# Servo motor, 100 mm frame

**Who needs it**
- Builders of packaging, handling and small machine-tool axes. They need a compact, stiff motor that bolts to a standard flange and runs from the drive they already have.

**Product**
- Brushless servo motor with a resolver and a connector box on its side. No holding brake.
- 5,000 a year.

**Performance**
- 6 Nm continuous at stall, 5 Nm at 3,000 rpm, 18 Nm peak, from a drive on 400 V mains.
- Holds the continuous ratings on a 250 mm mounting plate in 40 °C air without tripping its thermal protection.
- Turns smoothly at low speed.
- 20,000 h bearing life at 3,000 rpm, with 600 N radial at the middle of the shaft end and 60 N axial either way.

**Must fit**
- IEC flange FF115: spigot 95 j6, four 9 mm holes on a 115 mm circle, 100 mm square.
- Shaft end 19 k6 x 40, key 6 x 6 x 32, M6 centre thread.
- M23 cables, 6-pole power and 12-pole signal. The drive supplies the resolver with 7 V at 10 kHz and has a thermistor input.

**Limits**
- At most 215 mm behind the mounting face.
- At most 100 mm from the axis on the connector side, and 58 mm on the other three.
- At most 6 kg.

**Environment and service**
- IP64. Some customers bolt it to a gearbox with oil at the shaft.
- Connectors and resolver can be changed without cutting a wire.

**Cost**
- Works cost under €220, with tooling spread over five years.

**Maker**
- A mid-sized motor and drive firm with machining, winding, fabrication and assembly, and regular suppliers of castings, forgings, pressings, plastics, rubber, gears, springs and electronics.

# The design

**Torque from a 100 mm square**

At speed the motor gives 5 Nm × 314 rad/s = 1,570 W, but stall is the harder case for heat, since it takes the most continuous current. The flange fixes a 100 mm square, so I make the stator as wide as that allows. A 92 mm stack leaves 4 mm of casing at the flats.

I choose eight poles and twelve teeth, with one coil round each tooth. The alternative is a distributed winding, whose coils span a whole pole. At mid-slot that is 2π × 34.5 / 8 = 27 mm at each end, before the wire climbs over its neighbours. A tooth is only 7.2 mm wide, so single-tooth coils waste less copper and need less length.

With a 53.6 mm bore, a 60 mm stack and 4 × 70 turns a phase, and assuming an effective 0.94 T fundamental in the gap, torque per ampere is 3 × 280 × 0.866 × 0.94 × 0.053 × 0.06 / √2 = 1.54 Nm. So 6 Nm takes 3.9 A. At 3,000 rpm the back-EMF is 1.54 / 3 × 314 × √3 = 279 V between lines, which leaves room under 400 V for resistance and inductance. At the 14 A peak a straight line would give 21.5 Nm. The iron saturates, and I estimate 18 Nm, which a field calculation must confirm.

The wire is 0.71 mm. A phase has about 2 Ω cold and 2.8 Ω hot, so stall costs 3 × 3.9² × 2.8 = 128 W. I estimate 120 °C in the winding on the specified plate. The thermistors trip at 130 °C, one on a coil of each phase. That margin is thin and needs a heat run. Held still, one phase can make 5.5² × 2.8 = 85 W of the heat, so its own temperature must be worked out; above 130 °C the coils need potting.

The field alternates at 4 × 50 = 200 Hz, so the stator sheets are 0.35 mm M270-35A. The rotor iron sees a nearly steady field, and cheaper 0.5 mm M400-50A serves there. Twelve slots and eight poles pull at each other every 15°. I split the magnets into two rows staggered by 7.5°, so that the main ripple of one row cancels the other's. Each rotor sheet has its poles 3.75° off its driving tang. Turned over, the same sheet makes the second row, and one die serves both.

Sixteen NdFeB magnets are glued to flats and wrapped in 0.3 mm glass band, which leaves a running gap of 0.5 mm. At 3,000 rpm a magnet pulls outward with 0.0112 × 0.024 × 314² = 27 N, little for 17 × 30 mm of glue.

**A casing that lets go when hot**

One deep die-cast pot would save a joint. But its bore would run 94 mm back to the stack's shoulder, and 1° of draft over that length is 1.6 mm a side, to be turned off a porous casting. Milling from bar turns more than 80% of 3.2 kg into chips and spoils the cost aim. I take an extruded 6063 casing, sawn and bored, between die-cast A380 ends. Its profile already holds the lobes for the bolts and the corner notches that let a hexagon key reach the mounting screws. In cast iron the 1.5 kg or so of housings would weigh about 4 kg and take the motor past 6 kg.

The stack is 0.1 mm larger than its bore, and the casing is shrunk over it at 150 °C. Aluminium outgrows steel, though: 92 × 11e-6 × 80 K = 0.08 mm. Hot, the grip is nearly gone. So a 20 mm wide groove in the bore holds epoxy. Peak torque is 18 / 0.046 = 390 N at that radius, under 0.1 MPa on the bond. Two 3 mm dowels back it up. One guides the stack's notch. The other stands in front of twelve sheets stacked half a turn round, and keeps the stack from creeping forward.

Four M4 x 140 tie bolts clamp rear housing, casing and flange together. Separate screws at each joint would need eight tapped holes in the extrusion. At 1.8 Nm each bolt pulls about 2,250 N. The four give 9 kN, and friction at 48 mm holds 9,000 × 0.15 × 0.048 = 65 Nm against the 18 Nm peak.

**The front bearing**

The radial load acts 20 mm in front of the face. The bearing centres are at 21.5 and 139 mm behind it, so the front one carries 600 × 159 / 117.5 = 812 N and the rear one 212 N. A 6205 at 14 kN lasts (14,000 / 812)³ = 5,100 million turns, or 28,000 h. With the spring's 85 N the axial load is 145 N at most, 0.18 of the radial and too little to count. A 6204 would just pass at about 21,000 h, but its 20 mm journal leaves the 19 mm shaft end a shoulder of only 0.5 mm. The 25 mm journal gives 3 mm.

The C45 shaft is lightly stressed. At the 18.6 mm grinding relief, 12 Nm of bending gives 19 MPa and 18 Nm of torque 14 MPa; together, with a notch factor of 3, that is 93 MPa against some 250 MPa in fatigue. At the key, 18 Nm / 9.5 mm = 1,900 N on 26 × 2.5 mm of hub flank, or 29 MPa.

Axial load comes both ways, so the front bearing is the fixed one. Its inner ring sits between a collar and a circlip. Its aluminium seat opens by about 0.03 mm when 60 K warmer, so a steel keeper clamps the outer ring endwise. The rear 6203 floats, preloaded by a wave spring with about 85 N, and takes up the difference in growth between shaft and casing.

**Keeping dust, oil and mains where they belong**

An O-ring sits on each of the three registers: 1.5 mm cord squeezed into 1.15 mm. The shaft has an FKM lip seal with its lip outward, against gearbox oil. Bonded seals close the four keeper screws. The side box stands on three bare metal feet, which set the gasket's squeeze and earth the box.

Each slot has a 0.35 mm PPSU liner that stands 3 mm past the iron. A T-shaped wedge closes the slot and parts its two phases. Moulded PPS insulators cover the stack's ends, and the rear one carries a board that joins the 24 coil ends. The same moulding serves both ends.

Phases, resolver and thermistors each have a keyed plug in the rear housing, and the earth has a screwed lug. All of them pass the gasket's sleeve. The phase leads run low along the wall, and the earth lead's short loop stays well outside the resolver. The resolver's leads are held by a clip, away from what turns.

**Building it and opening it**

The stator is wound, wired and impregnated outside the casing, which then goes over it hot. The bearings and the flange go onto the rotor, and a fixture guides it in from the front, because the magnets pull sideways. The 40 mm rear bearing passes the board's 44 mm hole. Then come rear housing, tie bolts, resolver, box, plugs and cover. For service, the cover's four screws open the way to the resolver, the plugs and the tie bolts.

**Against the brief**

Flange (95 mm spigot, four 9 mm holes on 115 mm, 100 mm square), shaft end (19 x 40 mm, 6 x 6 x 32 key, M6) and M23 connectors (6 and 12 poles): met in nominal size, j6 and k6 to be gauged. Resolver supply, 7 V at 10 kHz, and thermistor input: met. Length behind the face: met, 191.5 of 215 mm. Connector side: met, 89.9 of 100 mm. Other sides: met, 52.1 of 58 mm over the rating plate's rivets. Bearing life: met for fatigue by calculation, 28,000 h, with the axial load taken both ways; the grease's life in a hot motor is to be tested. Mass, at most 6 kg: met. My estimate is 4.7 kg, and a sum of the pieces comes nearer 5.1 kg, so the first motor goes on the scales. Service without cutting wires: met, by plugs and lug.

Stall, rated and peak torque, temperature, low-speed smoothness, IP64 and resistance to gearbox oil: to be tested. Cost: not costed; pieces, labour and tools must be priced against €220. The extrusion, the castings and the shared rotor sheet and insulator serve it, with their tools spread over 25,000 motors.

Three weak spots remain. The stator relies on its bond when hot, which must be proved at 18 Nm and full heat. The NBR box gasket has little margin on a housing that may near 100 °C, and must change to FKM. And the two dowel holes go right through the casing wall, closed only by their press fit and the rating plate, so they need sealant, and I will watch them in the spray test.

design.py (build123d, millimetres) builds the pieces and their assembly, and ends with product, the parts list, where each made piece names the folder of its shop programs. Its other words: bodies: what moves as one, the first standing still; joins: how the copies of a body hold; joints: a tree, each at 0 in the pose drawn; flexible: thin and springy; cables: drawn only; order: each copy with the way it comes from, and how far; show: about six seconds of the product at work; stands: false if it is held, hung or bolted down; mounted: what a wall, door or bench holds; in_place: wound, tied or threaded where it sits; yearly: how many are made in a year; spec: the ratings, loads, sizes and flows of such a product; drives: what moves each axis; tools: tool points with their payload. Part 1 of 2:

FILE: design.py
"""Brushless servo motor, 100 mm frame: 6 Nm, 3,000 rpm, 400 V, with resolver and side connector box."""

from functools import cache
from math import atan2, cos, degrees, radians, sin, sqrt, tan

from build123d import *


# Round pieces are built along z. A size that ends in _AT is a distance behind the mounting face.

# Body
FRAME = 100
NOTCH, NOTCH_ROOT = 31, 38  # the corner notches: their walls, and where their slanted floor meets them
LOBE_R, NOTCH_R = 2, 0.8
CASING_AT, HOUSING_AT, COVER_AT, END_AT = 10, 127, 175, 191.5
CASING_L, HOUSING_L, COVER_L = HOUSING_AT - CASING_AT, COVER_AT - HOUSING_AT, END_AT - COVER_AT
STOCK = 0.5  # on the faces of die castings that are machined
LEAD_IN = 0.5
CAST_R = 0.8

# Registers and their O-rings
FRONT_BORE, REAR_BORE, REGISTER_PLAY, REGISTER_L = 92, 90, 0.1, 6.5
CORD, GROOVE_W, GROOVE_DEPTH, GROOVE_FROM = 1.5, 2, 1.15, 2.5
MOUTH_L, MOUTH_FLARE = 1.2, 0.5
FRONT_FLARE = 0.7  # the casing's front mouth also leads in the stator's thin sheets

# Tie bolts, cover screws and clocking pins in the lobes
LOBE_NEAR, LOBE_FAR, LOBE_HOLE, LOBE_CBORE, LOBE_CORE = 25, 44, 4.5, 7.5, 7
TIES = [(sx * LOBE_NEAR, sy * LOBE_FAR) for sy in (1, -1) for sx in (1, -1)]
COVER_SCREWS = [(y, x) for x, y in TIES]
PIN_PLACE, PIN_D, PIN_L, PIN_DEPTH, PIN_CHANNEL = (LOBE_FAR, LOBE_NEAR), 6, 12, 6.5, 6.2
# Slots (from, to, width) that core out the thick places beside the lobes
SIDE_SLOT, CORNER_SLOT = ((13, 46.6), (19, 46), 3), ((30.5, 38.2), (32.2, 44.6), 4)
TIE_L, TIE_GRIP, TIE_THREAD = 140, 6.2, 7.3
TIE_SHANK, TIE_ROLLED, TIE_SOCKET = 3.55, 14, 2.2  # the shank keeps the size of the thread's blank
TIE_SEAT_AT = CASING_AT - TIE_GRIP + TIE_L
COVER_SCREW_L, COVER_SEAT, COVER_THREAD = 20, 12, 9.5

# Front flange: IEC 60072 B5, FF115
SPIGOT_D, SPIGOT_H, BOLT_CIRCLE, BOLT_HOLE = 95, 3, 115, 9
FLANGE_CORNER, FLANGE_DRAFT = 5.5, 1.5
FLANGE_SKIN = 3  # under the pockets in its back
RECESS_D, FLOOR_D, FLOOR_AT, MOAT_AT, FLANGE_WALL = 86, 75, 9, 13, 4
HUB_D, HUB_AT, HUB_DISH, HUB_HOLE = 49, 2.3, 0.8, 26.5
RIB_W, RIB_TIP_R, RIB_ROOT_R = 2.8, 41, 35.5
KEEPER_CIRCLE, KEEPER_HOLE, KEEPER_SCREW_L = 62, 5.5, 25

# Bearings, seal and keeper
FRONT_BEARING, FRONT_INNER, FRONT_BEARING_AT = (25, 52, 15), 33.6, 14  # 6205: bore, outside, width
REAR_BEARING, REAR_INNER, REAR_BEARING_AT = (17, 40, 12), 24.4, 133  # 6203
JOURNAL_OVER, FRONT_SEAT_OVER, REAR_SEAT_OVER = 0.01, 0.01, 0.02  # k5, H7, G7
NEST_D, NEST_SHOULDER_D, NEST_RELIEF, BOSS_D = 59, 46, 1.5, 10
COLLAR_AT = FRONT_BEARING_AT + FRONT_BEARING[2]
KEEPER_D, KEEPER_BORE, KEEPER_T = 72, 45, 4.76
KEEPER_PILOT, KEEPER_FIT, KEEPER_LEAD_IN = 2, 0.03, 0.3  # a recess, N7, holds the keeper on the outer ring
KEEPER_AT = COLLAR_AT - KEEPER_PILOT
NEST_END_AT = KEEPER_AT - 0.25  # short of the keeper, so that it clamps the ring
KEEPER_PIN_D, KEEPER_PIN_L, KEEPER_PIN_HOLE, KEEPER_PIN_DEPTH, KEEPER_PIN_BOSS = 3, 12, 3.2, 8, 7.5  # the pin brings its threads in line with the screws
BONDED_SEAL, SPOT_FACE_D = (5.7, 9, 1), 9.2  # sunk under the head of each keeper screw: bore, outside, thickness
SEAL_D, SEAL_L, SEAL_AT, SEAL_OVER = 40, 7, 4.8, 0.2  # the lip faces outward, against a gearbox's oil
CLIP_D, CLIP_T, CLIP_GROOVE_D, CLIP_GROOVE_W = 30, 1.2, 23.9, 1.3  # DIN 471, 25 x 1.2
SPRING_OD, SPRING_ID, SPRING_T, SPRING_FREE, SPRING_GAP, SPRING_SQUEEZE = 39, 33, 0.5, 3.3, 2, 0.3

# Shaft end: IEC 60072 19 k6 x 40, key DIN 6885 A 6 x 6 x 32, centre hole DIN 332 DS M6
END_D, END_L, END_CHAMFER = 19, 40, 0.8
END_THREAD, END_SINK = 16, 8.5
KEY_W, KEY_L, KEY_DEPTH, KEY_FIT, KEY_ANGLE = 6, 32, 3.5, 0.02, -30  # the keyway is P9
# The rest of the shaft
COLLAR_D, CORE_D, NECK_D, STEP_D, STUB_D = 31, 26, 21.5, 14, 9.5
RELIEF_W, RELIEF_DEPTH = 1.3, 0.2
TANG_W, TANG_H, TANG_PLAY, TANG_WAY_DEPTH = 4, 1.5, 0.1, 1.7
STUB_THREAD, STUB_SINK = 10.5, 5.2

# Stator: 12 teeth
STACK_AT, STACK_L, STATOR_SHEET = 44, 60, 0.35
STATOR_COUNT = int(STACK_L / STATOR_SHEET)  # their varnish makes up the stack's length
STACK_END_AT = STACK_AT + STACK_L
TEETH, STATOR_BORE, SHRINK_FIT = 12, 53.6, 0.1
HALF_PITCH = 180 / TEETH
TOOTH_W, TOOTH_TIP, TOOTH_ROOT, SLOT_MOUTH, SLOT_R = 7.2, 27.9, 41.1, 3.2, 0.5
PEGS, PEG_CIRCLE, PEG_HOLE, PEG_D, PEG_L = 2, 84, 2.5, 2.2, 3
# Every way from the wire to the iron is 3 or longer: over the liner's end, and between the wedge's wing and the liner's lip
LINER_T, LINER_LIP, LINER_OVER, LINER_PLAY, REBATE_DRAFT = 0.35, 6.2, 3, 0.1, 4
WEDGE_WING, WEDGE_WEB, WEDGE_OVER, WEDGE_PLAY, WEDGE_R = 0.5, 1.2, 7.5, 0.1, 0.2
# The winding needle, 2 wide, runs in the lane between two coils; wire and enamel fill two thirds of a coil's section
COIL_W = TOOTH_W + 2 * LINER_T  # of its window
COIL_IN, COIL_OUT, NEEDLE_LANE = TOOTH_TIP + LINER_T + WEDGE_WING, TOOTH_ROOT - LINER_T - 0.15, 2.4
WIRE_D, TURNS = 0.71, 70
VOLTS, PEAK_AMPS = 400, 14
LEAD_OUT, LEAD_SIDE, LEAD_HOLE = 37.5, 5, 0.95
SADDLE_H, SADDLE_R, INSULATOR_D, INSULATOR_T = 4.1, 1, 89.5, 1.5
FENCE_IN, FENCE_T, FENCE_H = TOOTH_ROOT - LINER_T, 1.9, 13
CHEEK_IN, CHEEK_T, CHEEK_W, CHEEK_H = STATOR_BORE / 2, 1.25, 11.6, 7.5
POST_D, POST_H, PLASTIC_DRAFT = 1.5, 3, 0.7
POST_CIRCLE = 2 * FENCE_IN + FENCE_T
# A PTC on each of three neighbouring coils, one to a phase
PTC_ANGLE, PTC_OUT, PTC_SIZE, PTC_LEAD_D = 210, 32.5, (4.5, 7, 3), 1.2
PTC_ANGLES = [PTC_ANGLE + 2 * k * HALF_PITCH for k in (-1, 0, 1)]
# The casing's grip slackens as it warms, so the stack is also bonded, in a shallow groove of its seat
BOND_AT, BOND_END_AT, BOND_DEPTH, BOND_RAMP = 72, 92, 0.1, 0.5
# Two dowels under the rating plate key the stack. The guide dowel is in the bore first, and leads the notch in;
# the stop dowel follows, before some sheets that are stacked half a turn round, and holds the stack toward the front
LOCK_D, LOCK_L, LOCK_FIT, LOCK_PLAY, LOCK_R, LOCK_MOUTH = 3, 6, 0.02, 0.1, 0.25, 5.5
LOCK_FLOOR = FRAME / 2 - LOCK_L
STOP_DOWEL_AT, GUIDE_DOWEL_AT = 54, 66
LOCKS_AT = (STOP_DOWEL_AT, GUIDE_DOWEL_AT)
STOP_AT, STOP_L = STOP_DOWEL_AT + LOCK_D / 2 + STATOR_SHEET, 4

# Crimp plugs and their headers: poles, pitch, pin, and the width and length of the housing
PHASE_WAY, PTC_WAY, RESOLVER_WAY = (3, 7.62, 1.2, 8.6, 22.9), (2, 2.5, 0.6, 6, 7.5), (6, 2.5, 0.6, 6, 17.5)
HEADER_H, HEADER_WALL, HEADER_FLOOR, HEADER_TAIL, PLUG_H = 12, 0.9, 3, 3.5, 6

# Connection board with the headers for the phases and the PTCs
BOARD_OD, BOARD_ID, BOARD_T, BOARD_AT = 87, 44, 2, STACK_END_AT + FENCE_H
POST_HOLE = 1.7
HEADER_ANGLE, HEADER_OUT, HEADER_HOLE = 75, 31.5, 1.4
PTC_HEADER_OUT, PTC_LAND, PTC_HOLE, PTC_HOLE_OUT = 29.5, (27.5, 8), 1.6, 33.5  # the land: out along the tooth, and across it
PTC_HOLE_ANGLES = [PTC_ANGLE + side * 3 * HALF_PITCH for side in (-1, 1)]

# Rotor: 8 poles in two staggered rows
POLES, STAGGER, ROWS, ROTOR_SHEET = 8, 7.5, 2, 0.5
ROTOR_COUNT = round(STACK_L / ROTOR_SHEET)
ROTOR_D, MAGNET_SEAT, ROTOR_PLAY, ROTOR_R = 50, 22.5, 0.03, 0.25
LIGHTENING_D, LIGHTENING_CIRCLE = 5, 35.5
MAGNET_W, MAGNET_T, MAGNET_EDGE, MAGNET_CROWN, MAGNET_L = 17, 3.5, 1.4, 14, STACK_L / ROWS
BAND_T = 0.3
RING_D, RING_T, RING_FIT, RING_EDGE = 48, 4, 0.06, 0.3
COLLAR_END_AT, CORE_END_AT = STACK_AT - RING_T, STACK_END_AT + RING_T + 2

# Resolver, size 15
RESOLVER_AT, RESOLVER_D, RESOLVER_L, RESOLVER_BORE = 150.7, 36.83, 16, 9.52
RESOLVER_RIM, RESOLVER_GROOVE_W, RESOLVER_GROOVE_D, RESOLVER_GAP_D = 2.36, 1.98, 34.29, 23
RESOLVER_SEAT_D, STUB_END_AT = 36.85, RESOLVER_AT + RESOLVER_L - 0.5
CLAMP_D, CLAMP_T, CLAMP_HUB_D, CLAMP_H, CLAMP_HEEL, CLAMP_HEEL_OUT = 10, 1.5, 7, 3, 0.4, 2
CLAMP_CIRCLE, CLAMPS, CLAMP_THREAD, CLAMP_AT = 45, 3, 5.5, RESOLVER_AT + RESOLVER_RIM
HUB_END_AT = CLAMP_AT - CLAMP_HEEL  # each clamp bridges from its heel on the hub to the resolver's rim
WASHER_BORE, WASHER_D, WASHER_T, WASHER_EDGE = 4.3, 13, 3, 0.3  # it clamps the resolver's rotor

# Rear housing and cover
HOUSING_DRAFT, COVER_DRAFT, CORE_DRAFT = 0.7, 1.2, 2  # the draft leaves a small step at the cover's seam
HOUSING_WALL, REGISTER_ID, REAR_HUB_D, REAR_HUB_HOLE, THROAT_D = 3.5, 85, 47, 32.5, 41.5
COVER_BORE_L, COVER_WALL, COVER_EDGE_R = 7, 3, 1.5
PRY_W, PRY_H, PRY_IN = 7, 2, 45.8  # two notches at the cover's seam take a screwdriver's blade
WINDOW, PTC_WINDOW, SIDE_SLOT_L = (12, 28), (8.6, 11), 6
SOCKET_ANGLE, SOCKET_OUT, SOCKET_SCREWS, SOCKET_BOSS, SOCKET_BOSS_H = 300, 32, 25, 7, 25  # the resolver's socket stands between two bosses
SOCKET_FLANGE, SOCKET_BELOW, SOCKET_THREAD = 3, 5, 6.5
LEAD_CLIP_W, LEAD_CLIP_T, LEAD_CLIP_BORE, LEAD_CLIP_OUT = 6, 0.5, 4, 5.5  # under a screw of the socket, it holds the resolver's leads at the wall
PAD_H, PAD_W, PAD_IN, PAD_DRAFT, CLAMP_BOSS = 12.5, 6, 38.3, 1.2, 7.5
EARTH_ANGLE, EARTH_OUT, EARTH_BOSS, EARTH_H, EARTH_THREAD = 135, 33, 8, 12.5, 8.5
LUG_ANGLE, LUG_T, LUG_L, SPRING_WASHER = 45, 0.8, 13, (4.3, 9, 0.5)  # DIN 137, M4

# Connector box: x along the motor from its two screws, y upward, z away from the motor
BOX_AT, BOX_SCREW_Y, BOX_SCREW_L = 135.5, 12.5, 45
BOX_FRONT, BOX_REAR, BOX_HALF, BOX_H = -4, 20.5, 30.3, 39.5
BOX_CORNER, BOX_FOOT, BOX_DRAFT, BOX_EDGE_R = 6, 6.5, 1, 1
BOX_HOLE, BOX_CBORE, BOX_CBORE_L = 3.4, 5.8, 3.2
# Its inside, its seat and its gasket
ROOM_FRONT, ROOM_REAR, ROOM_HALF, BOX_ROOF, BOX_RIB, PORT_RIB = -1, 16, 21.8, 3, 9.4, 1.5
FOOT_SLOT, FOOT_SLOT_Y, FOOT_SLOT_H = (17, 3.2), 26, 11.5
BOX_CORED_D, BOX_CORED_L, PORT_D, PORT_TAPER, PORT_END, BOX_STOCK = 4.2, 14, 20.5, 0.7, 2.5, 0.9
SEAT_OUT, SEAT_MARGIN, SEAT_R, BOX_THREAD = 49.2, 0.5, 5, 8.5
OPENING_FRONT, OPENING_REAR, OPENING_HALF, OPENING_R, OPENING_IN = 5, 17.5, 19, 3.5, 38  # all three plugs pass its sleeve
GASKET_T, GASKET_FITTED, GASKET_LIP, SLEEVE_T, SLEEVE_END_R = 1.5, 1.2, 0.8, 1, 43.3
GASKET_FRONT, GASKET_REAR, GASKET_HALF = BOX_FRONT - GASKET_LIP, BOX_REAR, BOX_HALF - BOX_FOOT
BOX_OUT, GASKET_OUT = SEAT_OUT + GASKET_FITTED, SEAT_OUT - (GASKET_T - GASKET_FITTED) / 2
# The box stands on bare metal at its three screws: a foot round each long one, and an ear between the receptacles.
# These set the gasket's squeeze and, with a serrated washer on the ear, earth the box
FOOT_D, FOOT_HOLE = 6.2, 6.5
EAR_SCREW_X, EAR_END, EAR_W, EAR_TOP, EAR_SCREW_L, EAR_THREAD, EAR_RIB_IN = 27, 31, 9, 5.6, 12, 6, 40.5
EAR_WASHER, EAR_WASHER_TEETH = (3.2, 6, 0.4), 9  # DIN 6798 A, M3

# M23 flange receptacles: flange side, hole pitch, length; dust caps: where they begin, length
PORT_Y, PORT_Z = 15.5, 25.5
POWER, SIGNAL = (28, 22.6, 27), (25, 19.8, 20)
POWER_CAP, SIGNAL_CAP = (13, 19), (9.5, 13)
SHELL_D, SHELL_NECK, SHELL_BORE, SHELL_FLANGE, SHELL_TAIL_D, SHELL_TAIL_L = 23, 21.5, 20, 2.5, 18.6, 4
SHELL_THREAD, CONTACT_CIRCLE = 4.5, 10
CAP_D, CAP_BORE, CAP_RIM_D, CAP_RIM_L, CAP_KNURLS = 25, 22.9, 27.5, 1.8, 48
SHELL_SCREWS = [(y + sy * pitch / 2, PORT_Z + sz * pitch / 2) for y, (_, pitch, _) in ((PORT_Y, POWER), (-PORT_Y, SIGNAL)) for sy in (1, -1) for sz in (1, -1)]

# Rating plate
PLATE_AT, PLATE_L, PLATE_W, PLATE_T, PLATE_R = 77, 75, 46, 0.61, 3
RIVET_PITCH, RIVET_D, RIVET_L, RIVET_HEAD, RIVET_HOLE_L, PLATE_HOLE = 64, 2.5, 3, 4.4, 2.6, 2.7

CAP_HEADS = {3: (5.5, 2.5), 4: (7, 3), 5: (8.5, 4)}  # ISO 4762: head and key
PITCH = {2.5: 0.45, 3: 0.5, 4: 0.7, 5: 0.8, 6: 1}  # ISO metric coarse
POINT = tan(radians(20)) / 2  # height of a 140 degree drill point for each mm of diameter
BASE = (Align.CENTER, Align.CENTER, Align.MIN)
OVER = Rotation(180, 0, 0)


def polar(r, angle):
    return r * cos(radians(angle)), r * sin(radians(angle))


def slope(length, angle):
    return length * tan(radians(angle))


def half_section(*points):
    """The half section of a round piece through (radius, z); a third number rounds that corner."""
    with BuildSketch(Plane.XZ) as section:
        Polygon(*[p[:2] for p in points], align=None)
        for r, z, radius in (p for p in points if len(p) == 3):
            fillet(section.vertices().sort_by_distance((r, z, 0))[0], radius)
    return section.sketch


def ring_section(bore, outside, z0, z1, inner=0, outer=0):
    """The half section of a ring, with chamfers on its bore and on its outside."""
    a, b = bore / 2, outside / 2
    corners = [(a, z0 + inner), (a + inner, z0), (b - outer, z0), (b, z0 + outer), (b, z1 - outer), (b - outer, z1), (a + inner, z1), (a, z1 - inner)]
    return half_section(*dict.fromkeys(corners))


def drill_depth(d, thread):
    """The tap drill goes on under the thread of a blind hole."""
    return round(thread + 1.6 * PITCH[d], 1)


def tap_drill(d):
    return round(d - PITCH[d], 2)


def drilled_hole(d, depth):
    """A blind hole from the origin down, with the drill's point."""
    with BuildPart() as hole:
        revolve(half_section((0, 0), (d / 2, 0), (d / 2, -depth), (0, -depth - POINT * d)), Axis.Z)
    return hole.part


def tapped_hole(d, thread):
    """A blind metric thread from the origin down."""
    with BuildPart() as hole:
        add(drilled_hole(tap_drill(d), drill_depth(d, thread)))
        with Locations(OVER):
            Cylinder(d / 2, thread, align=BASE)
    return hole.part


def cored_hole(d, depth, draft=2):
    """A cast hole from the origin down."""
    tip = d / 2 - slope(depth, draft)
    with BuildPart() as hole:
        revolve(half_section((0, 0), (d / 2, 0), (tip, -depth, 0.6), (0, -depth)), Axis.Z)
    return hole.part


def cored_slots(slot, depth):
    """A cast slot from z = 0 down, beside each of the eight lobes."""
    start, end, width = slot
    with BuildPart() as one:
        with BuildSketch():
            SlotCenterPoint((Vector(start) + Vector(end)) / 2, end, width)
        extrude(amount=-depth)
        draft(one.faces().sort_by(Axis.Z)[1:-1], Plane.XY, -CORE_DRAFT)
        fillet(one.edges().group_by(Axis.Z)[0], 0.6)
        mirror(about=Plane.YZ)
    with BuildPart() as slots:
        with PolarLocations(0, 4):
            add(one.part)
    return slots.part


def body_outline():
    """The square section of the body, with its corners notched for the mounting bolts."""
    far = FRAME / 2 + 1
    with BuildSketch() as outline:
        Rectangle(FRAME, FRAME)
        with PolarLocations(0, 4):
            Polygon((NOTCH, far), (NOTCH, NOTCH_ROOT), (NOTCH_ROOT, NOTCH), (far, NOTCH), (far, far), align=None, mode=Mode.SUBTRACT)
        roots = [v for v in outline.vertices() if max(abs(v.X), abs(v.Y)) < NOTCH_ROOT + 1]
        fillet([v for v in outline.vertices() if v not in roots], LOBE_R)
        fillet([v for v in outline.vertices() if max(abs(v.X), abs(v.Y)) < NOTCH_ROOT + 1], NOTCH_R)
    return outline.sketch


def register_cut(bore, face, way):
    """What turning takes off round a register that stands on the face z = face and points along way."""
    r, root = (bore - REGISTER_PLAY) / 2, bore / 2 - GROOVE_DEPTH
    steps = [(FRAME, 0), (r, 0), (r, GROOVE_FROM), (root, GROOVE_FROM), (root, GROOVE_FROM + GROOVE_W), (r, GROOVE_FROM + GROOVE_W),
             (r, REGISTER_L - LEAD_IN), (r - LEAD_IN, REGISTER_L), (r - LEAD_IN, REGISTER_L + 1), (FRAME, REGISTER_L + 1)]
    return half_section(*[(radius, face + way * z) for radius, z in steps])


# ---------------------------------------------------------------- housings


@cache
def flange_casting():
    front, back, nest_end = -SPIGOT_H - STOCK, CASING_AT + STOCK, NEST_END_AT + STOCK
    register_end, pocket = CASING_AT + REGISTER_L, FLOOR_AT + FLANGE_WALL
    seat, seal, register = FRONT_BEARING[1] / 2 - 0.3, SEAL_D / 2 - 0.3, FRONT_BORE / 2 + 0.3
    with BuildPart() as casting:
        with BuildSketch(Plane.XY.offset(back)) as plate:
            Rectangle(FRAME, FRAME)
            chamfer(plate.vertices(), FLANGE_CORNER)
        extrude(amount=-back - STOCK, taper=FLANGE_DRAFT)
        Cylinder(RECESS_D / 2 + 1, 2 * FRAME, mode=Mode.SUBTRACT)
        revolve(half_section(
            (HUB_HOLE / 2 - 0.4, HUB_AT + HUB_DISH), (HUB_D / 2 - 6, HUB_AT + HUB_DISH, 12), (HUB_D / 2 - 2, HUB_AT, 3),  # dished seal hub
            (HUB_D / 2 - 0.1, HUB_AT, CAST_R), (HUB_D / 2 + 0.3, FLOOR_AT, CAST_R),
            (FLOOR_D / 2 - 0.2, FLOOR_AT, 1.5), (FLOOR_D / 2 + 0.1, MOAT_AT, CAST_R), (RECESS_D / 2 - 0.7, MOAT_AT, CAST_R),  # floor and moat
            (RECESS_D / 2, front), (SPIGOT_D / 2 + 0.3, front), (SPIGOT_D / 2 + 0.5, -STOCK),  # spigot
            (SPIGOT_D / 2 + 0.5, back), (register + 0.2, back), (register, register_end),  # register
            (FLOOR_D / 2 - 3.4, register_end, CAST_R), (FLOOR_D / 2 - 3.7, pocket, CAST_R), (NEST_D / 2 + 0.6, pocket, CAST_R),
            (NEST_D / 2, nest_end), (seat, nest_end), (seat - 0.6, FRONT_BEARING_AT + STOCK, CAST_R),  # bearing nest
            (seal, FRONT_BEARING_AT + STOCK), (seal - 0.5, SEAL_AT + STOCK, CAST_R), (HUB_HOLE / 2 - 0.6, SEAL_AT + STOCK)), Axis.Z)
        with BuildPart(mode=Mode.PRIVATE) as rib:
            for z, inner, width in ((front, RIB_TIP_R, RIB_W), (MOAT_AT + 1, RIB_ROOT_R, RIB_W + 1.3)):
                with BuildSketch(Plane.XY.offset(z)), Locations((inner, 0)):
                    Rectangle(RECESS_D / 2 + 1 - inner, width, align=(Align.MIN, Align.CENTER))
            loft(ruled=True)
        with PolarLocations(0, 4):
            add(rib.part)
        with Locations((0, 0, pocket - 1)), PolarLocations(KEEPER_CIRCLE / 2, 4, 45):
            Cone(BOSS_D / 2 + 0.5, BOSS_D / 2 - 0.1, nest_end - pocket + 1, align=BASE)
        with Locations((KEEPER_CIRCLE / 2, 0, pocket - 1)):
            Cone(KEEPER_PIN_BOSS / 2 + 0.5, KEEPER_PIN_BOSS / 2 - 0.1, nest_end - pocket + 1, align=BASE)
        with Locations((0, 0, -STOCK)), PolarLocations(BOLT_CIRCLE / 2, 4, 45):
            Cone(BOLT_HOLE / 2 - 0.9, BOLT_HOLE / 2 - 0.3, back + STOCK, align=BASE, mode=Mode.SUBTRACT)
        with Locations((0, 0, back)):
            for slot in (SIDE_SLOT, CORNER_SLOT):
                add(cored_slots(slot, back - FLANGE_SKIN), mode=Mode.SUBTRACT)
            with Locations(*TIES):
                add(cored_hole(tap_drill(4) - 0.2, back - FLANGE_SKIN), mode=Mode.SUBTRACT)
            with Locations(*COVER_SCREWS):
                add(cored_hole(PIN_D - 0.4, PIN_DEPTH + STOCK), mode=Mode.SUBTRACT)
        with Locations((0, 0, nest_end)), PolarLocations(KEEPER_CIRCLE / 2, 4, 45):
            add(cored_hole(KEEPER_HOLE - 0.3, nest_end - FLOOR_AT - 2), mode=Mode.SUBTRACT)
    return casting.part


def make_front_flange():
    spigot, seat, seal = SPIGOT_D / 2, (FRONT_BEARING[1] + FRONT_SEAT_OVER) / 2, SEAL_D / 2
    relief = FRONT_BEARING_AT - NEST_RELIEF
    with BuildPart() as flange:
        add(flange_casting())
        revolve(half_section((0, -SPIGOT_H), (spigot - LEAD_IN, -SPIGOT_H), (spigot, LEAD_IN - SPIGOT_H), (spigot, 0), (FRAME, 0),
                             (FRAME, -2 * SPIGOT_H), (0, -2 * SPIGOT_H)), Axis.Z, mode=Mode.SUBTRACT)
        revolve(register_cut(FRONT_BORE, CASING_AT, 1), Axis.Z, mode=Mode.SUBTRACT)
        revolve(half_section((0, 0), (HUB_HOLE / 2, 0), (HUB_HOLE / 2, SEAL_AT), (seal, SEAL_AT), (seal, relief - LEAD_IN), (seal + LEAD_IN, relief),
                             (NEST_SHOULDER_D / 2, relief), (NEST_SHOULDER_D / 2, FRONT_BEARING_AT), (seat, FRONT_BEARING_AT),
                             (seat, NEST_END_AT - LEAD_IN), (seat + LEAD_IN, NEST_END_AT), (RECESS_D / 2, NEST_END_AT),
                             (RECESS_D / 2, KEEPER_AT + 2), (0, KEEPER_AT + 2)), Axis.Z, mode=Mode.SUBTRACT)
        with PolarLocations(BOLT_CIRCLE / 2, 4, 45):
            Hole(BOLT_HOLE / 2)
        with PolarLocations(KEEPER_CIRCLE / 2, 4, 45):
            Hole(KEEPER_HOLE / 2)
        with Locations((0, 0, FLOOR_AT)), PolarLocations(KEEPER_CIRCLE / 2, 4, 45):
            Cylinder(SPOT_FACE_D / 2, BONDED_SEAL[2], align=BASE, mode=Mode.SUBTRACT)
        with Locations(*[(x, y, CASING_AT) for x, y in TIES]):
            add(tapped_hole(4, TIE_THREAD), mode=Mode.SUBTRACT)
        with Locations((*PIN_PLACE, CASING_AT)):
            add(drilled_hole(PIN_D, PIN_DEPTH), mode=Mode.SUBTRACT)
        with Locations((KEEPER_CIRCLE / 2, 0, NEST_END_AT)):
            add(drilled_hole(KEEPER_PIN_HOLE, KEEPER_PIN_DEPTH), mode=Mode.SUBTRACT)
    return flange.part


def bond_groove():
    """(radius, z) along the groove in the casing's bore that holds the stator's adhesive."""
    seat, start, end = FRONT_BORE / 2, BOND_AT - CASING_AT, BOND_END_AT - CASING_AT
    return (seat, start - BOND_RAMP), (seat + BOND_DEPTH, start), (seat + BOND_DEPTH, end), (seat, end + BOND_RAMP)


def make_casing():
    front, rear, shoulder = FRONT_BORE / 2, REAR_BORE / 2, STACK_END_AT - CASING_AT
    with BuildPart() as casing:
        extrude(body_outline(), CASING_L)
        revolve(half_section((0, 0), (front + FRONT_FLARE, 0), (front, MOUTH_L), *bond_groove(), (front, shoulder - GROOVE_W),
                             (front + RELIEF_DEPTH, shoulder - GROOVE_W), (front + RELIEF_DEPTH, shoulder), (rear, shoulder), (rear, CASING_L - MOUTH_L),
                             (rear + MOUTH_FLARE, CASING_L), (0, CASING_L)), Axis.Z, mode=Mode.SUBTRACT)
        with Locations(*TIES):
            Hole(LOBE_HOLE / 2)
        with Locations(*COVER_SCREWS):
            Hole(PIN_CHANNEL / 2)
        with Locations(*[Location((0, FRAME / 2, PLATE_AT - CASING_AT + side * RIVET_PITCH / 2), (-90, 0, 0)) for side in (-1, 1)]):
            add(drilled_hole(RIVET_D, RIVET_HOLE_L), mode=Mode.SUBTRACT)
        with Locations(*[Location((0, FRAME / 2, at - CASING_AT), (-90, 0, 0)) for at in LOCKS_AT]):
            Hole((LOCK_D - LOCK_FIT) / 2, LOCK_L)
    return casing.part


def cast_register():
    """The outside of a register as cast, from its tip to the joint face, which lies at z = 0."""
    return (REAR_BORE / 2 + 0.3, -REGISTER_L), (REAR_BORE / 2 + 0.5, -STOCK), (REAR_BORE / 2 + 0.5, 0)


def screw_pad(inner, height):
    """A rib inside the wall of the rear housing, in which a screw of the box ends blind."""
    with BuildPart() as pad:
        with BuildSketch(Plane.XY.offset(HOUSING_WALL - 1)), Locations((-inner, 0)):
            RectangleRounded(REAR_BORE / 2 + 2 - inner, PAD_W, 2, align=(Align.MAX, Align.CENTER))
        extrude(amount=height - HOUSING_WALL + 1)
        draft(pad.faces().sort_by(Axis.Z)[1:-1], Plane.XY.offset(height), PAD_DRAFT)
    return pad.part


@cache
def housing_casting():
    top, hub_top = HOUSING_L + STOCK, HUB_END_AT - HOUSING_AT + STOCK
    bearing, web = REAR_BEARING_AT - HOUSING_AT, REAR_BEARING_AT - HOUSING_AT + REAR_BEARING[2] + SPRING_GAP
    mouth, seat, resolver = REAR_BORE / 2 - 0.3, REAR_BEARING[1] / 2 - 0.3, RESOLVER_AT - HOUSING_AT + STOCK
    with BuildPart() as casting:
        extrude(body_outline().moved(Pos(Z=-STOCK)), top + STOCK)
        draft(casting.faces().sort_by(Axis.Z)[1:-1], Plane.XY.offset(-STOCK), HOUSING_DRAFT)
        revolve(half_section((0, -REGISTER_L), *cast_register(), (0, 0)), Axis.Z)
        revolve(half_section(  # the room for resolver and leads, round the hub
            (0, top), (0, resolver), (RESOLVER_SEAT_D / 2 - 0.6, resolver, CAST_R), (RESOLVER_SEAT_D / 2 - 0.3, hub_top), (REAR_HUB_D / 2 - 0.6, hub_top),
            (REAR_HUB_D / 2 + 0.2, HOUSING_WALL, CAST_R), (mouth - slope(top - HOUSING_WALL, 1.5), HOUSING_WALL, 1.5), (mouth, top)), Axis.Z, mode=Mode.SUBTRACT)
        revolve(half_section(  # the bearing nest
            (0, -REGISTER_L), (REGISTER_ID / 2, -REGISTER_L), (REGISTER_ID / 2 - 0.5, 0, CAST_R), (THROAT_D / 2 - 0.3, 0), (THROAT_D / 2 - 0.7, bearing - STOCK),
            (seat, bearing - STOCK), (seat - 0.6, web - STOCK, CAST_R), (REAR_HUB_HOLE / 2 - 0.3, web - STOCK), (REAR_HUB_HOLE / 2 - 0.7, resolver),
            (0, resolver)), Axis.Z, mode=Mode.SUBTRACT)
        with BuildPart(mode=Mode.PRIVATE) as bosses:
            with Locations((0, 0, HOUSING_WALL - 1)), PolarLocations(CLAMP_CIRCLE / 2, CLAMPS):
                Cone(CLAMP_BOSS / 2 + 0.3, CLAMP_BOSS / 2 - 0.4, hub_top - HOUSING_WALL + 1, align=BASE)
            Cylinder(REAR_HUB_D / 2 - 1.5, FRAME, mode=Mode.SUBTRACT)
        add(bosses.part)
        with Locations((*polar(EARTH_OUT, EARTH_ANGLE), HOUSING_WALL - 1)):
            Cone(EARTH_BOSS / 2 + 0.4, EARTH_BOSS / 2, EARTH_H + STOCK - HOUSING_WALL + 1, align=BASE)
        with Locations((0, 0, HOUSING_WALL - 1)), PolarLocations(SOCKET_OUT, 1, SOCKET_ANGLE), GridLocations(0, SOCKET_SCREWS, 1, 2):
            Cone(SOCKET_BOSS / 2 + 0.6, SOCKET_BOSS / 2, SOCKET_BOSS_H - HOUSING_WALL + 1, align=BASE)
        with Locations((0, BOX_SCREW_Y), (0, -BOX_SCREW_Y)):
            add(screw_pad(PAD_IN, PAD_H))
        add(screw_pad(EAR_RIB_IN, BOX_AT - HOUSING_AT + EAR_END))
        for window, out, angle in ((WINDOW, HEADER_OUT, HEADER_ANGLE), (PTC_WINDOW, PTC_HEADER_OUT, PTC_ANGLE)):
            with BuildSketch(Plane.XY.offset(-0.1)), PolarLocations(out, 1, angle):
                RectangleRounded(*window, 2.5)
            extrude(amount=HOUSING_WALL + 0.1, taper=5, mode=Mode.SUBTRACT)
        with Locations((*polar(EARTH_OUT, EARTH_ANGLE), EARTH_H + STOCK)):
            add(cored_hole(tap_drill(4) - 0.2, EARTH_THREAD), mode=Mode.SUBTRACT)
        with Locations((0, 0, top)):  # the lobes are cored from both ends
            with Locations(*TIES):
                add(cored_hole(LOBE_CBORE - 0.3, COVER_AT - TIE_SEAT_AT, 1.7), mode=Mode.SUBTRACT)
            with Locations(*COVER_SCREWS):
                add(cored_hole(tap_drill(4) - 0.1, COVER_THREAD), mode=Mode.SUBTRACT)
        with Locations(Pos(Z=-STOCK) * OVER):
            add(cored_slots(SIDE_SLOT, SIDE_SLOT_L), mode=Mode.SUBTRACT)
            with Locations(*TIES):
                add(cored_hole(LOBE_HOLE - 0.1, TIE_SEAT_AT - HOUSING_AT - 1.5), mode=Mode.SUBTRACT)
            for x, y in COVER_SCREWS:
                with Locations((x, y)):
                    add(cored_hole(PIN_D - 0.1 if (x, -y) == PIN_PLACE else LOBE_CORE, HOUSING_L - COVER_THREAD - 4, 1.5), mode=Mode.SUBTRACT)
    return casting.part


def box_plane(out):
    """The box's frame on the side of the rear housing, so far from the axis."""
    return Plane((-out, 0, BOX_AT - HOUSING_AT), x_dir=(0, 0, 1), z_dir=(-1, 0, 0))


def opening_outline(inset=0):
    with BuildSketch() as outline:
        with Locations(((OPENING_FRONT + OPENING_REAR) / 2, 0)):
            RectangleRounded(OPENING_REAR - OPENING_FRONT - 2 * inset, 2 * (OPENING_HALF - inset), OPENING_R - inset)
    return outline.sketch


def make_rear_housing():
    bearing, web = REAR_BEARING_AT - HOUSING_AT, REAR_BEARING_AT - HOUSING_AT + REAR_BEARING[2] + SPRING_GAP
    seat, resolver, hub_top = (REAR_BEARING[1] + REAR_SEAT_OVER) / 2, RESOLVER_AT - HOUSING_AT, HUB_END_AT - HOUSING_AT
    bore, pilot, clamps = REAR_BORE / 2, RESOLVER_SEAT_D / 2, (CLAMP_CIRCLE + CLAMP_D) / 2 + 1
    with BuildPart() as housing:
        add(housing_casting())
        revolve(register_cut(REAR_BORE, 0, -1), Axis.Z, mode=Mode.SUBTRACT)
        revolve(half_section((0, -1), (THROAT_D / 2, -1), (THROAT_D / 2, bearing - 2), (seat, bearing - 0.5), (seat, web), (REAR_HUB_HOLE / 2, web),
                             (REAR_HUB_HOLE / 2, resolver), (pilot, resolver), (pilot, hub_top - 0.3), (pilot + 0.3, hub_top), (clamps, hub_top),
                             (clamps, HOUSING_L - COVER_BORE_L), (bore, HOUSING_L - COVER_BORE_L), (bore, HOUSING_L - MOUTH_L),
                             (bore + MOUTH_FLARE, HOUSING_L), (FRAME, HOUSING_L), (FRAME, HOUSING_L + 1), (0, HOUSING_L + 1)), Axis.Z, mode=Mode.SUBTRACT)
        with Locations(*[(x, y, HOUSING_L) for x, y in TIES]):
            CounterBoreHole(LOBE_HOLE / 2, LOBE_CBORE / 2, COVER_AT - TIE_SEAT_AT)
        with Locations(*[(x, y, HOUSING_L) for x, y in COVER_SCREWS]):
            add(tapped_hole(4, COVER_THREAD), mode=Mode.SUBTRACT)
        with Locations(Pos(*PIN_PLACE) * OVER):
            add(drilled_hole(PIN_D, PIN_DEPTH), mode=Mode.SUBTRACT)
        with Locations((0, 0, hub_top)), PolarLocations(CLAMP_CIRCLE / 2, CLAMPS):
            add(tapped_hole(3, CLAMP_THREAD), mode=Mode.SUBTRACT)
        with Locations((0, 0, SOCKET_BOSS_H)), PolarLocations(SOCKET_OUT, 1, SOCKET_ANGLE), GridLocations(0, SOCKET_SCREWS, 1, 2):
            add(tapped_hole(3, SOCKET_THREAD), mode=Mode.SUBTRACT)
        with Locations((*polar(EARTH_OUT, EARTH_ANGLE), EARTH_H)):
            Cylinder(EARTH_BOSS / 2 + 0.5, 1, align=BASE, mode=Mode.SUBTRACT)
            add(tapped_hole(4, EARTH_THREAD), mode=Mode.SUBTRACT)
        with BuildSketch(box_plane(SEAT_OUT)), Locations((GASKET_FRONT - SEAT_MARGIN, 0)):
            RectangleRounded(GASKET_REAR - GASKET_FRONT + 2 * SEAT_MARGIN, 2 * (GASKET_HALF + SEAT_MARGIN), SEAT_R, align=(Align.MIN, Align.CENTER))
            SlotOverall(EAR_END - GASKET_FRONT + 2 * SEAT_MARGIN, 2 * SEAT_R, align=(Align.MIN, Align.CENTER))
        extrude(amount=2, mode=Mode.SUBTRACT)
        extrude(box_plane(SEAT_OUT) * opening_outline(), OPENING_IN - SEAT_OUT, mode=Mode.SUBTRACT)
        with Locations(*[box_plane(SEAT_OUT).location * Pos(0, side * BOX_SCREW_Y) for side in (1, -1)]):
            add(tapped_hole(3, BOX_THREAD), mode=Mode.SUBTRACT)
        with Locations(box_plane(SEAT_OUT).location * Pos(EAR_SCREW_X, 0)):
            add(tapped_hole(3, EAR_THREAD), mode=Mode.SUBTRACT)
    return housing.part


@cache
def pry_notches():
    """In the cover's joint face, at two opposite corners and outside the O-ring."""
    with BuildPart() as notches:
        with BuildSketch(Plane.XY.offset(-STOCK)), PolarLocations(PRY_IN, 2, 45):
            RectangleRounded(PRY_W, PRY_W, CAST_R, align=(Align.MIN, Align.CENTER))
        extrude(amount=PRY_H + STOCK, taper=5)
    return notches.part


@cache
def cover_casting():
    roof = COVER_L - COVER_WALL
    with BuildPart() as casting:
        extrude(body_outline().moved(Pos(Z=-STOCK)), COVER_L + STOCK, taper=COVER_DRAFT)
        fillet(casting.edges().group_by(Axis.Z)[-1], COVER_EDGE_R)
        revolve(half_section((0, -REGISTER_L), *cast_register(), (0, 0)), Axis.Z)
        revolve(half_section((0, -REGISTER_L), (REGISTER_ID / 2, -REGISTER_L), (REGISTER_ID / 2 - slope(roof + REGISTER_L, CORE_DRAFT), roof, 1.5),
                             (0, roof)), Axis.Z, mode=Mode.SUBTRACT)
        add(pry_notches(), mode=Mode.SUBTRACT)
        with Locations(Pos(Z=-STOCK) * OVER):
            add(cored_slots(SIDE_SLOT, roof), mode=Mode.SUBTRACT)
            with Locations(*TIES):
                add(cored_hole(LOBE_CBORE, roof + STOCK), mode=Mode.SUBTRACT)
            with Locations(*COVER_SCREWS):
                add(cored_hole(LOBE_HOLE - 0.1, COVER_SEAT - 1), mode=Mode.SUBTRACT)
        with Locations(*[(x, y, COVER_L) for x, y in COVER_SCREWS]):
            add(cored_hole(LOBE_CBORE - 0.4, COVER_L - COVER_SEAT - STOCK), mode=Mode.SUBTRACT)
    return casting.part


def make_rear_cover():
    with BuildPart() as cover:
        add(cover_casting())
        revolve(register_cut(REAR_BORE, 0, -1), Axis.Z, mode=Mode.SUBTRACT)
        with Locations(*[(x, y, COVER_L) for x, y in COVER_SCREWS]):
            CounterBoreHole(LOBE_HOLE / 2, LOBE_CBORE / 2, COVER_L - COVER_SEAT)
    return cover.part


def port_plane(x, y):
    return Plane((x, y, PORT_Z), x_dir=(0, 0, -1), z_dir=(1, 0, 0))


@cache
def box_room():
    """The inside of the box, with a rib for each of its screws and one between the ports."""
    with BuildPart() as room:
        with BuildSketch() as outline:
            with Locations((ROOM_FRONT, 0)):
                Rectangle(ROOM_REAR - ROOM_FRONT, 2 * ROOM_HALF, align=(Align.MIN, Align.CENTER))
            with Locations((0, BOX_SCREW_Y), (0, -BOX_SCREW_Y)):
                Rectangle(BOX_RIB, BOX_RIB, mode=Mode.SUBTRACT)
            with Locations((ROOM_REAR, 0)):
                Polygon((0, -PORT_Y + 4), (-PORT_RIB, -PORT_Y + 7), (-PORT_RIB, PORT_Y - 7), (0, PORT_Y - 4), align=None, mode=Mode.SUBTRACT)
            fillet(outline.vertices(), 1.8)
        extrude(amount=BOX_H - BOX_ROOF)
        draft(room.faces().sort_by(Axis.Z)[1:-1], Plane.XY, 1.6)
        fillet(room.edges().group_by(Axis.Z)[-1], 0.6)
    return room.part


@cache
def box_port(side):
    """The hole for a receptacle; it runs on through the thick wall beside the room."""
    with BuildPart() as port:
        with Locations(port_plane(PORT_END, side * PORT_Y).location):
            Cone(PORT_D / 2 - PORT_TAPER, PORT_D / 2, BOX_REAR + BOX_STOCK - PORT_END, align=BASE)
        Box(2 * (BOX_RIB / 2 + 2), 2 * (ROOM_HALF - 2.5), FRAME, mode=Mode.SUBTRACT)
    return port.part


@cache
def box_casting():
    rear, sole = BOX_REAR + BOX_STOCK, -GASKET_FITTED - STOCK  # both are milled flat
    with BuildPart() as casting:
        with BuildSketch(Plane.XY.offset(BOX_FOOT)) as outline:
            Polygon((BOX_FRONT, BOX_CORNER - BOX_HALF), (BOX_FRONT + BOX_CORNER, -BOX_HALF), (rear, -BOX_HALF), (rear, BOX_HALF),
                    (BOX_FRONT + BOX_CORNER, BOX_HALF), (BOX_FRONT, BOX_HALF - BOX_CORNER), align=None)
            fillet(outline.vertices().filter_by_position(Axis.X, BOX_FRONT, BOX_FRONT + BOX_CORNER), 2 * BOX_EDGE_R)
        waist = outline.sketch
        extrude(amount=BOX_H - BOX_FOOT, taper=BOX_DRAFT)
        fillet([e for e in casting.edges().group_by(Axis.Z)[-1] if e.center().X < BOX_REAR], BOX_EDGE_R)
        extrude(waist, -BOX_FOOT, taper=2 * BOX_DRAFT)
        with BuildSketch(Plane.YZ):
            Polygon((GASKET_HALF, 0), (BOX_HALF + 1, BOX_FOOT + 1), (BOX_HALF + 1, BOX_H + 1), (-BOX_HALF - 1, BOX_H + 1), (-BOX_HALF - 1, BOX_FOOT + 1),
                    (-GASKET_HALF, 0), align=None)
        extrude(amount=FRAME, both=True, mode=Mode.INTERSECT)
        with BuildSketch(Plane.XY.offset(BOX_FOOT)) as ear, Locations((BOX_REAR, 0)):
            Rectangle(EAR_END - BOX_REAR, EAR_W, align=(Align.MIN, Align.CENTER))
            fillet(ear.vertices().group_by(Axis.X)[-1], EAR_W / 2 - 0.5)
        extrude(amount=sole - BOX_FOOT, taper=CORE_DRAFT)
        with Locations((0, BOX_SCREW_Y, sole), (0, -BOX_SCREW_Y, sole)):
            Cone(FOOT_D / 2 - slope(-sole, CORE_DRAFT), FOOT_D / 2, -sole, align=BASE)
        with Locations(Pos(EAR_SCREW_X, 0, sole) * OVER):
            add(cored_hole(BOX_HOLE - 0.5, EAR_TOP), mode=Mode.SUBTRACT)
        add(box_room(), mode=Mode.SUBTRACT)
        for side in (1, -1):
            add(box_port(side), mode=Mode.SUBTRACT)
            with Locations(Pos(0, side * BOX_SCREW_Y, sole) * OVER):
                add(cored_hole(BOX_CORED_D, BOX_CORED_L), mode=Mode.SUBTRACT)
            with BuildSketch(), Locations(((BOX_FRONT + BOX_REAR) / 2 + 1, side * FOOT_SLOT_Y)):
                SlotOverall(*FOOT_SLOT)
            extrude(amount=FOOT_SLOT_H, taper=CORE_DRAFT, mode=Mode.SUBTRACT)
        fillet(casting.edges().filter_by_position(Axis.Z, FOOT_SLOT_H - 0.01, FOOT_SLOT_H + 0.01).filter_by(Plane.XY), 0.6)
    return casting.part


def make_connector_box():
    with BuildPart() as box:
        add(box_casting())
        split(bisect_by=Plane.XY.offset(-GASKET_FITTED))
        with Locations((BOX_REAR, 0, EAR_TOP)):
            Box(EAR_END, FRAME, BOX_H, align=(Align.MIN, Align.CENTER, Align.MIN), mode=Mode.SUBTRACT)
        with Locations((EAR_SCREW_X, 0, EAR_TOP)):
            Hole(BOX_HOLE / 2)
        with Locations((0, BOX_SCREW_Y, BOX_H), (0, -BOX_SCREW_Y, BOX_H)):
            CounterBoreHole(BOX_HOLE / 2, BOX_CBORE / 2, BOX_CBORE_L)
        with Locations(*[Location((BOX_REAR, y, z), (0, 90, 0)) for y, z in SHELL_SCREWS]):
            add(tapped_hole(2.5, SHELL_THREAD), mode=Mode.SUBTRACT)
    return box.part


def cavity_wall():
    """The room inside the rear housing, in the gasket's frame."""
    with BuildPart() as cavity:
        with Locations((0, 0, -GASKET_OUT)):
            Cylinder(SLEEVE_END_R, FRAME, rotation=(0, 90, 0))
    return cavity.part


def make_box_gasket():
    """Its sleeve lines the opening as far as the housing's inner wall, and keeps the leads off the milled edges."""
    with BuildPart() as gasket:
        with BuildSketch():
            with Locations((GASKET_FRONT, 0)):
                RectangleRounded(GASKET_REAR - GASKET_FRONT, 2 * GASKET_HALF, SEAT_R - SEAT_MARGIN, align=(Align.MIN, Align.CENTER))
            with Locations((0, BOX_SCREW_Y), (0, -BOX_SCREW_Y)):
                Circle(FOOT_HOLE / 2, mode=Mode.SUBTRACT)
        extrude(amount=GASKET_T)
        extrude(opening_outline(), OPENING_IN - SEAT_OUT)
        extrude(opening_outline(SLEEVE_T), SEAT_OUT - OPENING_IN, both=True, mode=Mode.SUBTRACT)
        add(cavity_wall(), mode=Mode.SUBTRACT)
    return gasket.part


def make_rating_plate():
    with BuildPart() as plate:
        with BuildSketch():
            RectangleRounded(PLATE_L, PLATE_W, PLATE_R)
            with GridLocations(RIVET_PITCH, 0, 2, 1):
                Circle(PLATE_HOLE / 2, mode=Mode.SUBTRACT)
        extrude(amount=PLATE_T)
    return plate.part


def keeper_recess():
    """(radius, z) from the keeper's face in to the shoulder that bears on the outer ring."""
    seat = (FRONT_BEARING[1] - KEEPER_FIT) / 2
    return (seat + KEEPER_LEAD_IN, 0), (seat, KEEPER_LEAD_IN), (seat, KEEPER_PILOT)


def make_bearing_keeper():
    with BuildPart() as keeper:
        with BuildSketch():
            Circle(KEEPER_D / 2)
            Circle(KEEPER_BORE / 2, mode=Mode.SUBTRACT)
        extrude(amount=KEEPER_T)
        revolve(half_section((0, 0), *keeper_recess(), (0, KEEPER_PILOT)), Axis.Z, mode=Mode.SUBTRACT)
        with Locations((KEEPER_CIRCLE / 2, 0)):
            Hole(KEEPER_PIN_D / 2)
        with PolarLocations(KEEPER_CIRCLE / 2, 4, 45):
            Hole(5 / 2)  # M5
    return keeper.part


def tie_head():
    """The head of the tie bolt, as that of an ISO 4762 M4 screw."""
    r = CAP_HEADS[4][0] / 2
    return (TIE_SHANK / 2, 0), (r, 0), (r, 3.6), (r - 0.4, 4), (0, 4)


def make_tie_bolt():
    with BuildPart() as bolt:
        revolve(half_section(*shank_points(4, TIE_L)[:-1], (2, TIE_ROLLED - TIE_L), (TIE_SHANK / 2, TIE_ROLLED - TIE_L), *tie_head()), Axis.Z)
        with BuildSketch(Plane.XY.offset(4)):
            RegularPolygon(CAP_HEADS[4][1] / 2, 6, major_radius=False)
        extrude(amount=-TIE_SOCKET, mode=Mode.SUBTRACT)
    return bolt.part


# ---------------------------------------------------------------- stator


def on_tooth(side, out, across):
    """A point of the slot that lies on +x: so far out along the tooth on that side, and so far from the tooth's middle."""
    x, y = polar(out, HALF_PITCH)
    dx, dy = polar(across, HALF_PITCH - 90)
    return x + dx, side * (y + dy)


def slot_corners(inset=0):
    """The slot from one tooth tip's root, along its floor, to the other's."""
    half = [on_tooth(1, TOOTH_TIP + inset, TOOTH_W / 2 + inset), on_tooth(1, TOOTH_ROOT - inset, TOOTH_W / 2 + inset)]
    return [*half, ((TOOTH_ROOT - inset) / cos(radians(HALF_PITCH)), 0), *[(x, -y) for x, y in reversed(half)]]


def slot_outline():
    lip = (TOOTH_TIP - SLOT_MOUTH / 2 * sin(radians(HALF_PITCH))) / cos(radians(HALF_PITCH))
    inside = STATOR_BORE / 2 - 1
    with BuildSketch() as slot:
        Polygon((inside, -SLOT_MOUTH / 2), (lip, -SLOT_MOUTH / 2), *reversed(slot_corners()), (lip, SLOT_MOUTH / 2), (inside, SLOT_MOUTH / 2), align=None)
        fillet(slot.vertices().filter_by_position(Axis.X, STATOR_BORE / 2, FRAME), SLOT_R)
    return slot.sketch


def make_stator_lamination():
    with BuildPart() as lamination:
        with BuildSketch():
            Circle((FRONT_BORE + SHRINK_FIT) / 2)
            with Locations((0, LOCK_FLOOR)):
                RectangleRounded(LOCK_D + LOCK_PLAY, LOCK_L, LOCK_R, align=(Align.CENTER, Align.MIN), mode=Mode.SUBTRACT)
            Circle(STATOR_BORE / 2, mode=Mode.SUBTRACT)
            with PolarLocations(0, TEETH, HALF_PITCH):
                add(slot_outline(), mode=Mode.SUBTRACT)
            with PolarLocations(PEG_CIRCLE / 2, PEGS):
                Circle(PEG_HOLE / 2, mode=Mode.SUBTRACT)
        extrude(amount=STATOR_SHEET)
    return lamination.part

def liner_corners(inset=0):
    return [on_tooth(1, TOOTH_TIP + inset, LINER_LIP), *slot_corners(inset), on_tooth(-1, TOOTH_TIP + inset, LINER_LIP)]


def make_slot_liner():
    with BuildPart() as liner:
        with BuildSketch():
            with BuildLine():
                FilletPolyline(*liner_corners(), radius=SLOT_R)
                FilletPolyline(*liner_corners(LINER_T), radius=SLOT_R - LINER_T)
                for end in (0, -1):
                    Line(liner_corners()[end], liner_corners(LINER_T)[end])
            make_face()
        extrude(amount=STACK_L + 2 * LINER_OVER)
    return liner.part


def make_slot_wedge():
    """Pushed into the needle's lane after winding: its wings close the slot over the liner's lips, and its web parts the two phases."""
    under, tip, web = TOOTH_TIP + LINER_T, TOOTH_W / 2 + SLOT_R, WEDGE_WEB / 2
    floor, root = ((out - web * sin(radians(HALF_PITCH))) / cos(radians(HALF_PITCH)) for out in (FENCE_IN - WEDGE_PLAY, COIL_IN))
    half = [on_tooth(1, under, tip), on_tooth(1, COIL_IN, tip), (root, web), (floor, web)]
    with BuildPart() as wedge:
        with BuildSketch() as section:
            Polygon((under / cos(radians(HALF_PITCH)), 0), *[(x, -y) for x, y in half], *reversed(half), align=None)
            fillet(section.vertices(), WEDGE_R)
        extrude(amount=STACK_L + 2 * WEDGE_OVER)
    return wedge.part


@cache
def liner_rebates():
    """Room for the ends of the liners, in the underside of an end insulator; its draft leads them in."""
    depth = LINER_OVER + LINER_PLAY
    mouth = LINER_PLAY + slope(depth, REBATE_DRAFT)
    with BuildPart() as rebates:
        with BuildSketch(), PolarLocations(0, TEETH, HALF_PITCH):
            Polygon(*reversed(slot_corners(-mouth)), ((TOOTH_TIP - mouth) / cos(radians(HALF_PITCH)), 0), align=None)
        extrude(amount=depth, taper=REBATE_DRAFT)
    return rebates.part


def make_end_insulator():
    with BuildPart() as insulator:
        with BuildSketch():
            Circle(INSULATOR_D / 2)
        extrude(amount=INSULATOR_T, taper=PLASTIC_DRAFT)
        with BuildSketch(Plane.XZ.offset(LOCK_FLOOR - LOCK_R)):  # a funnel on each side leads the guide dowel into the stack's notch
            Polygon((-LOCK_D / 2 - LOCK_R, 0), (LOCK_D / 2 + LOCK_R, 0), (LOCK_MOUTH / 2, INSULATOR_T), (-LOCK_MOUTH / 2, INSULATOR_T), align=None)
        funnel = extrude(amount=LOCK_L, mode=Mode.PRIVATE)
        with PolarLocations(0, 2):
            add(funnel, mode=Mode.SUBTRACT)
        with BuildSketch():  # the fence outside the coils carries the board
            RegularPolygon(FENCE_IN + FENCE_T, TEETH, major_radius=False, rotation=HALF_PITCH)
        extrude(amount=FENCE_H, taper=PLASTIC_DRAFT)
        with BuildSketch():
            RegularPolygon(FENCE_IN, TEETH, major_radius=False, rotation=HALF_PITCH)
        extrude(amount=FENCE_H, taper=-PLASTIC_DRAFT, mode=Mode.SUBTRACT)
        with BuildPart(mode=Mode.PRIVATE) as tooth:
            with BuildSketch(Plane.YZ.offset(CHEEK_IN + CHEEK_T / 2)) as saddle:
                Rectangle(COIL_W, SADDLE_H, align=(Align.CENTER, Align.MIN))
                fillet(saddle.vertices().group_by(Axis.Y)[-1], SADDLE_R)
            extrude(amount=FENCE_IN + FENCE_T / 2 - CHEEK_IN - CHEEK_T / 2)
            for thick, wide in ((CHEEK_T, CHEEK_W), (COIL_IN - CHEEK_IN, COIL_W)):  # the cheek's thicker middle keeps the wire off the wedges' way
                with BuildSketch(), Locations((CHEEK_IN, 0)):
                    Rectangle(thick, wide, align=(Align.MIN, Align.CENTER))
                extrude(amount=CHEEK_H, taper=PLASTIC_DRAFT)
        with PolarLocations(0, TEETH):
            add(tooth.part)
        add(liner_rebates(), mode=Mode.SUBTRACT)
        with Locations(OVER), PolarLocations(PEG_CIRCLE / 2, PEGS):
            Cone(PEG_D / 2, PEG_D / 2 - 0.1, PEG_L, align=BASE)
        with Locations((0, 0, FENCE_H)), PolarLocations(POST_CIRCLE / 2, 4):
            Cone(POST_D / 2, POST_D / 2 - 0.1, POST_H, align=BASE)
    return insulator.part


def coil_build(out):
    """How thickly the wire lies on the tooth, so far from the axis."""
    return slope(out, HALF_PITCH) - NEEDLE_LANE / 2 / cos(radians(HALF_PITCH)) - COIL_W / 2


def make_coil():
    window = STACK_L + 2 * SADDLE_H
    with BuildPart() as coil:
        for out in (COIL_IN, COIL_OUT):
            with BuildSketch(Plane.YZ.offset(out)):
                RectangleRounded(COIL_W + 2 * coil_build(out), window + 2 * coil_build(out), SADDLE_R + coil_build(out))
        loft(ruled=True)
        with BuildSketch(Plane.YZ):
            RectangleRounded(COIL_W, window, SADDLE_R)
        extrude(amount=FRAME, mode=Mode.SUBTRACT)
        with Locations((LEAD_OUT, LEAD_SIDE, window / 2), (LEAD_OUT, -LEAD_SIDE, window / 2)):  # start and finish
            Cylinder(WIRE_D / 2, FENCE_H - SADDLE_H + BOARD_T + 1, align=BASE)
    return coil.part


def pole_places(way):
    poles, pitch = way[:2]
    return GridLocations(0, pitch, 1, poles)


def make_connection_board():
    with BuildPart() as board:
        with BuildSketch():
            Circle(BOARD_OD / 2)
            Circle(BOARD_ID / 2, mode=Mode.SUBTRACT)
            with PolarLocations(LEAD_OUT, TEETH), GridLocations(0, 2 * LEAD_SIDE, 1, 2):
                Circle(LEAD_HOLE / 2, mode=Mode.SUBTRACT)
            with PolarLocations(POST_CIRCLE / 2, 4):
                Circle(POST_HOLE / 2, mode=Mode.SUBTRACT)
            with PolarLocations(HEADER_OUT, 1, HEADER_ANGLE), pole_places(PHASE_WAY):
                Circle(HEADER_HOLE / 2, mode=Mode.SUBTRACT)
            with Locations(*[polar(PTC_HOLE_OUT, angle) for angle in PTC_HOLE_ANGLES]):
                Circle(PTC_HOLE / 2, mode=Mode.SUBTRACT)
        extrude(amount=BOARD_T)
    return board.part


def header_pocket(way):
    """The mouth of a header; two cut corners key it."""
    width, length = way[3:]
    with BuildSketch() as pocket:
        Rectangle(width - 2 * HEADER_WALL, length - 2 * HEADER_WALL)
        chamfer(pocket.vertices().group_by(Axis.X)[0], width / 6)
    return pocket.sketch


def make_header(way, tail=0):
    """Without tails it is soldered to the board's surface."""
    pin, width, length = way[2:]
    with BuildPart() as header:
        Box(width, length, HEADER_H, align=BASE)
        extrude(header_pocket(way).moved(Pos(Z=HEADER_FLOOR)), HEADER_H, mode=Mode.SUBTRACT)
        with Locations((0, 0, -tail)), pole_places(way):
            Cylinder(pin / 2, tail + HEADER_H - 2.5, align=BASE)
    return header.part


def make_plug(way):
    pin, width, length = way[2:]
    with BuildPart() as plug:
        Box(width, length, PLUG_H, align=BASE)
        chamfer(plug.edges().group_by(Axis.Z)[-1], LEAD_IN)
        extrude(header_pocket(way), HEADER_FLOOR - HEADER_H)
        with Locations(OVER), pole_places(way):
            Cylinder(pin / 2, HEADER_H, align=BASE, mode=Mode.SUBTRACT)
    return plug.part


def make_resolver_socket():
    with BuildPart() as socket:
        with BuildSketch(Plane.XY.offset(SOCKET_BELOW)):
            SlotCenterToCenter(SOCKET_SCREWS, SOCKET_BOSS, rotation=90)
            Rectangle(*RESOLVER_WAY[3:], mode=Mode.SUBTRACT)
            with GridLocations(0, SOCKET_SCREWS, 1, 2):
                Circle(3.2 / 2, mode=Mode.SUBTRACT)
        extrude(amount=SOCKET_FLANGE)
        add(make_header(RESOLVER_WAY))
    return socket.part


def make_ptc():
    """One bead of the triplet, in its double sleeve."""
    with BuildPart() as ptc:
        Box(*PTC_SIZE, align=BASE)
        fillet(ptc.edges().filter_by(Axis.Y), 1)
    return ptc.part


# ---------------------------------------------------------------- rotor

FRONT_JOURNAL_D, REAR_JOURNAL_D = FRONT_BEARING[0] + JOURNAL_OVER, REAR_BEARING[0] + JOURNAL_OVER
REAR_JOURNAL_END_AT = REAR_BEARING_AT + REAR_BEARING[2]
# Diameter, from, to, and the chamfer that leads in: the steps before the collar, then those behind it
FRONT_STEPS = [(END_D, -END_L, 0, END_CHAMFER), (FRONT_JOURNAL_D, 0, COLLAR_AT, LEAD_IN), (COLLAR_D, COLLAR_AT, COLLAR_END_AT, 0.3)]
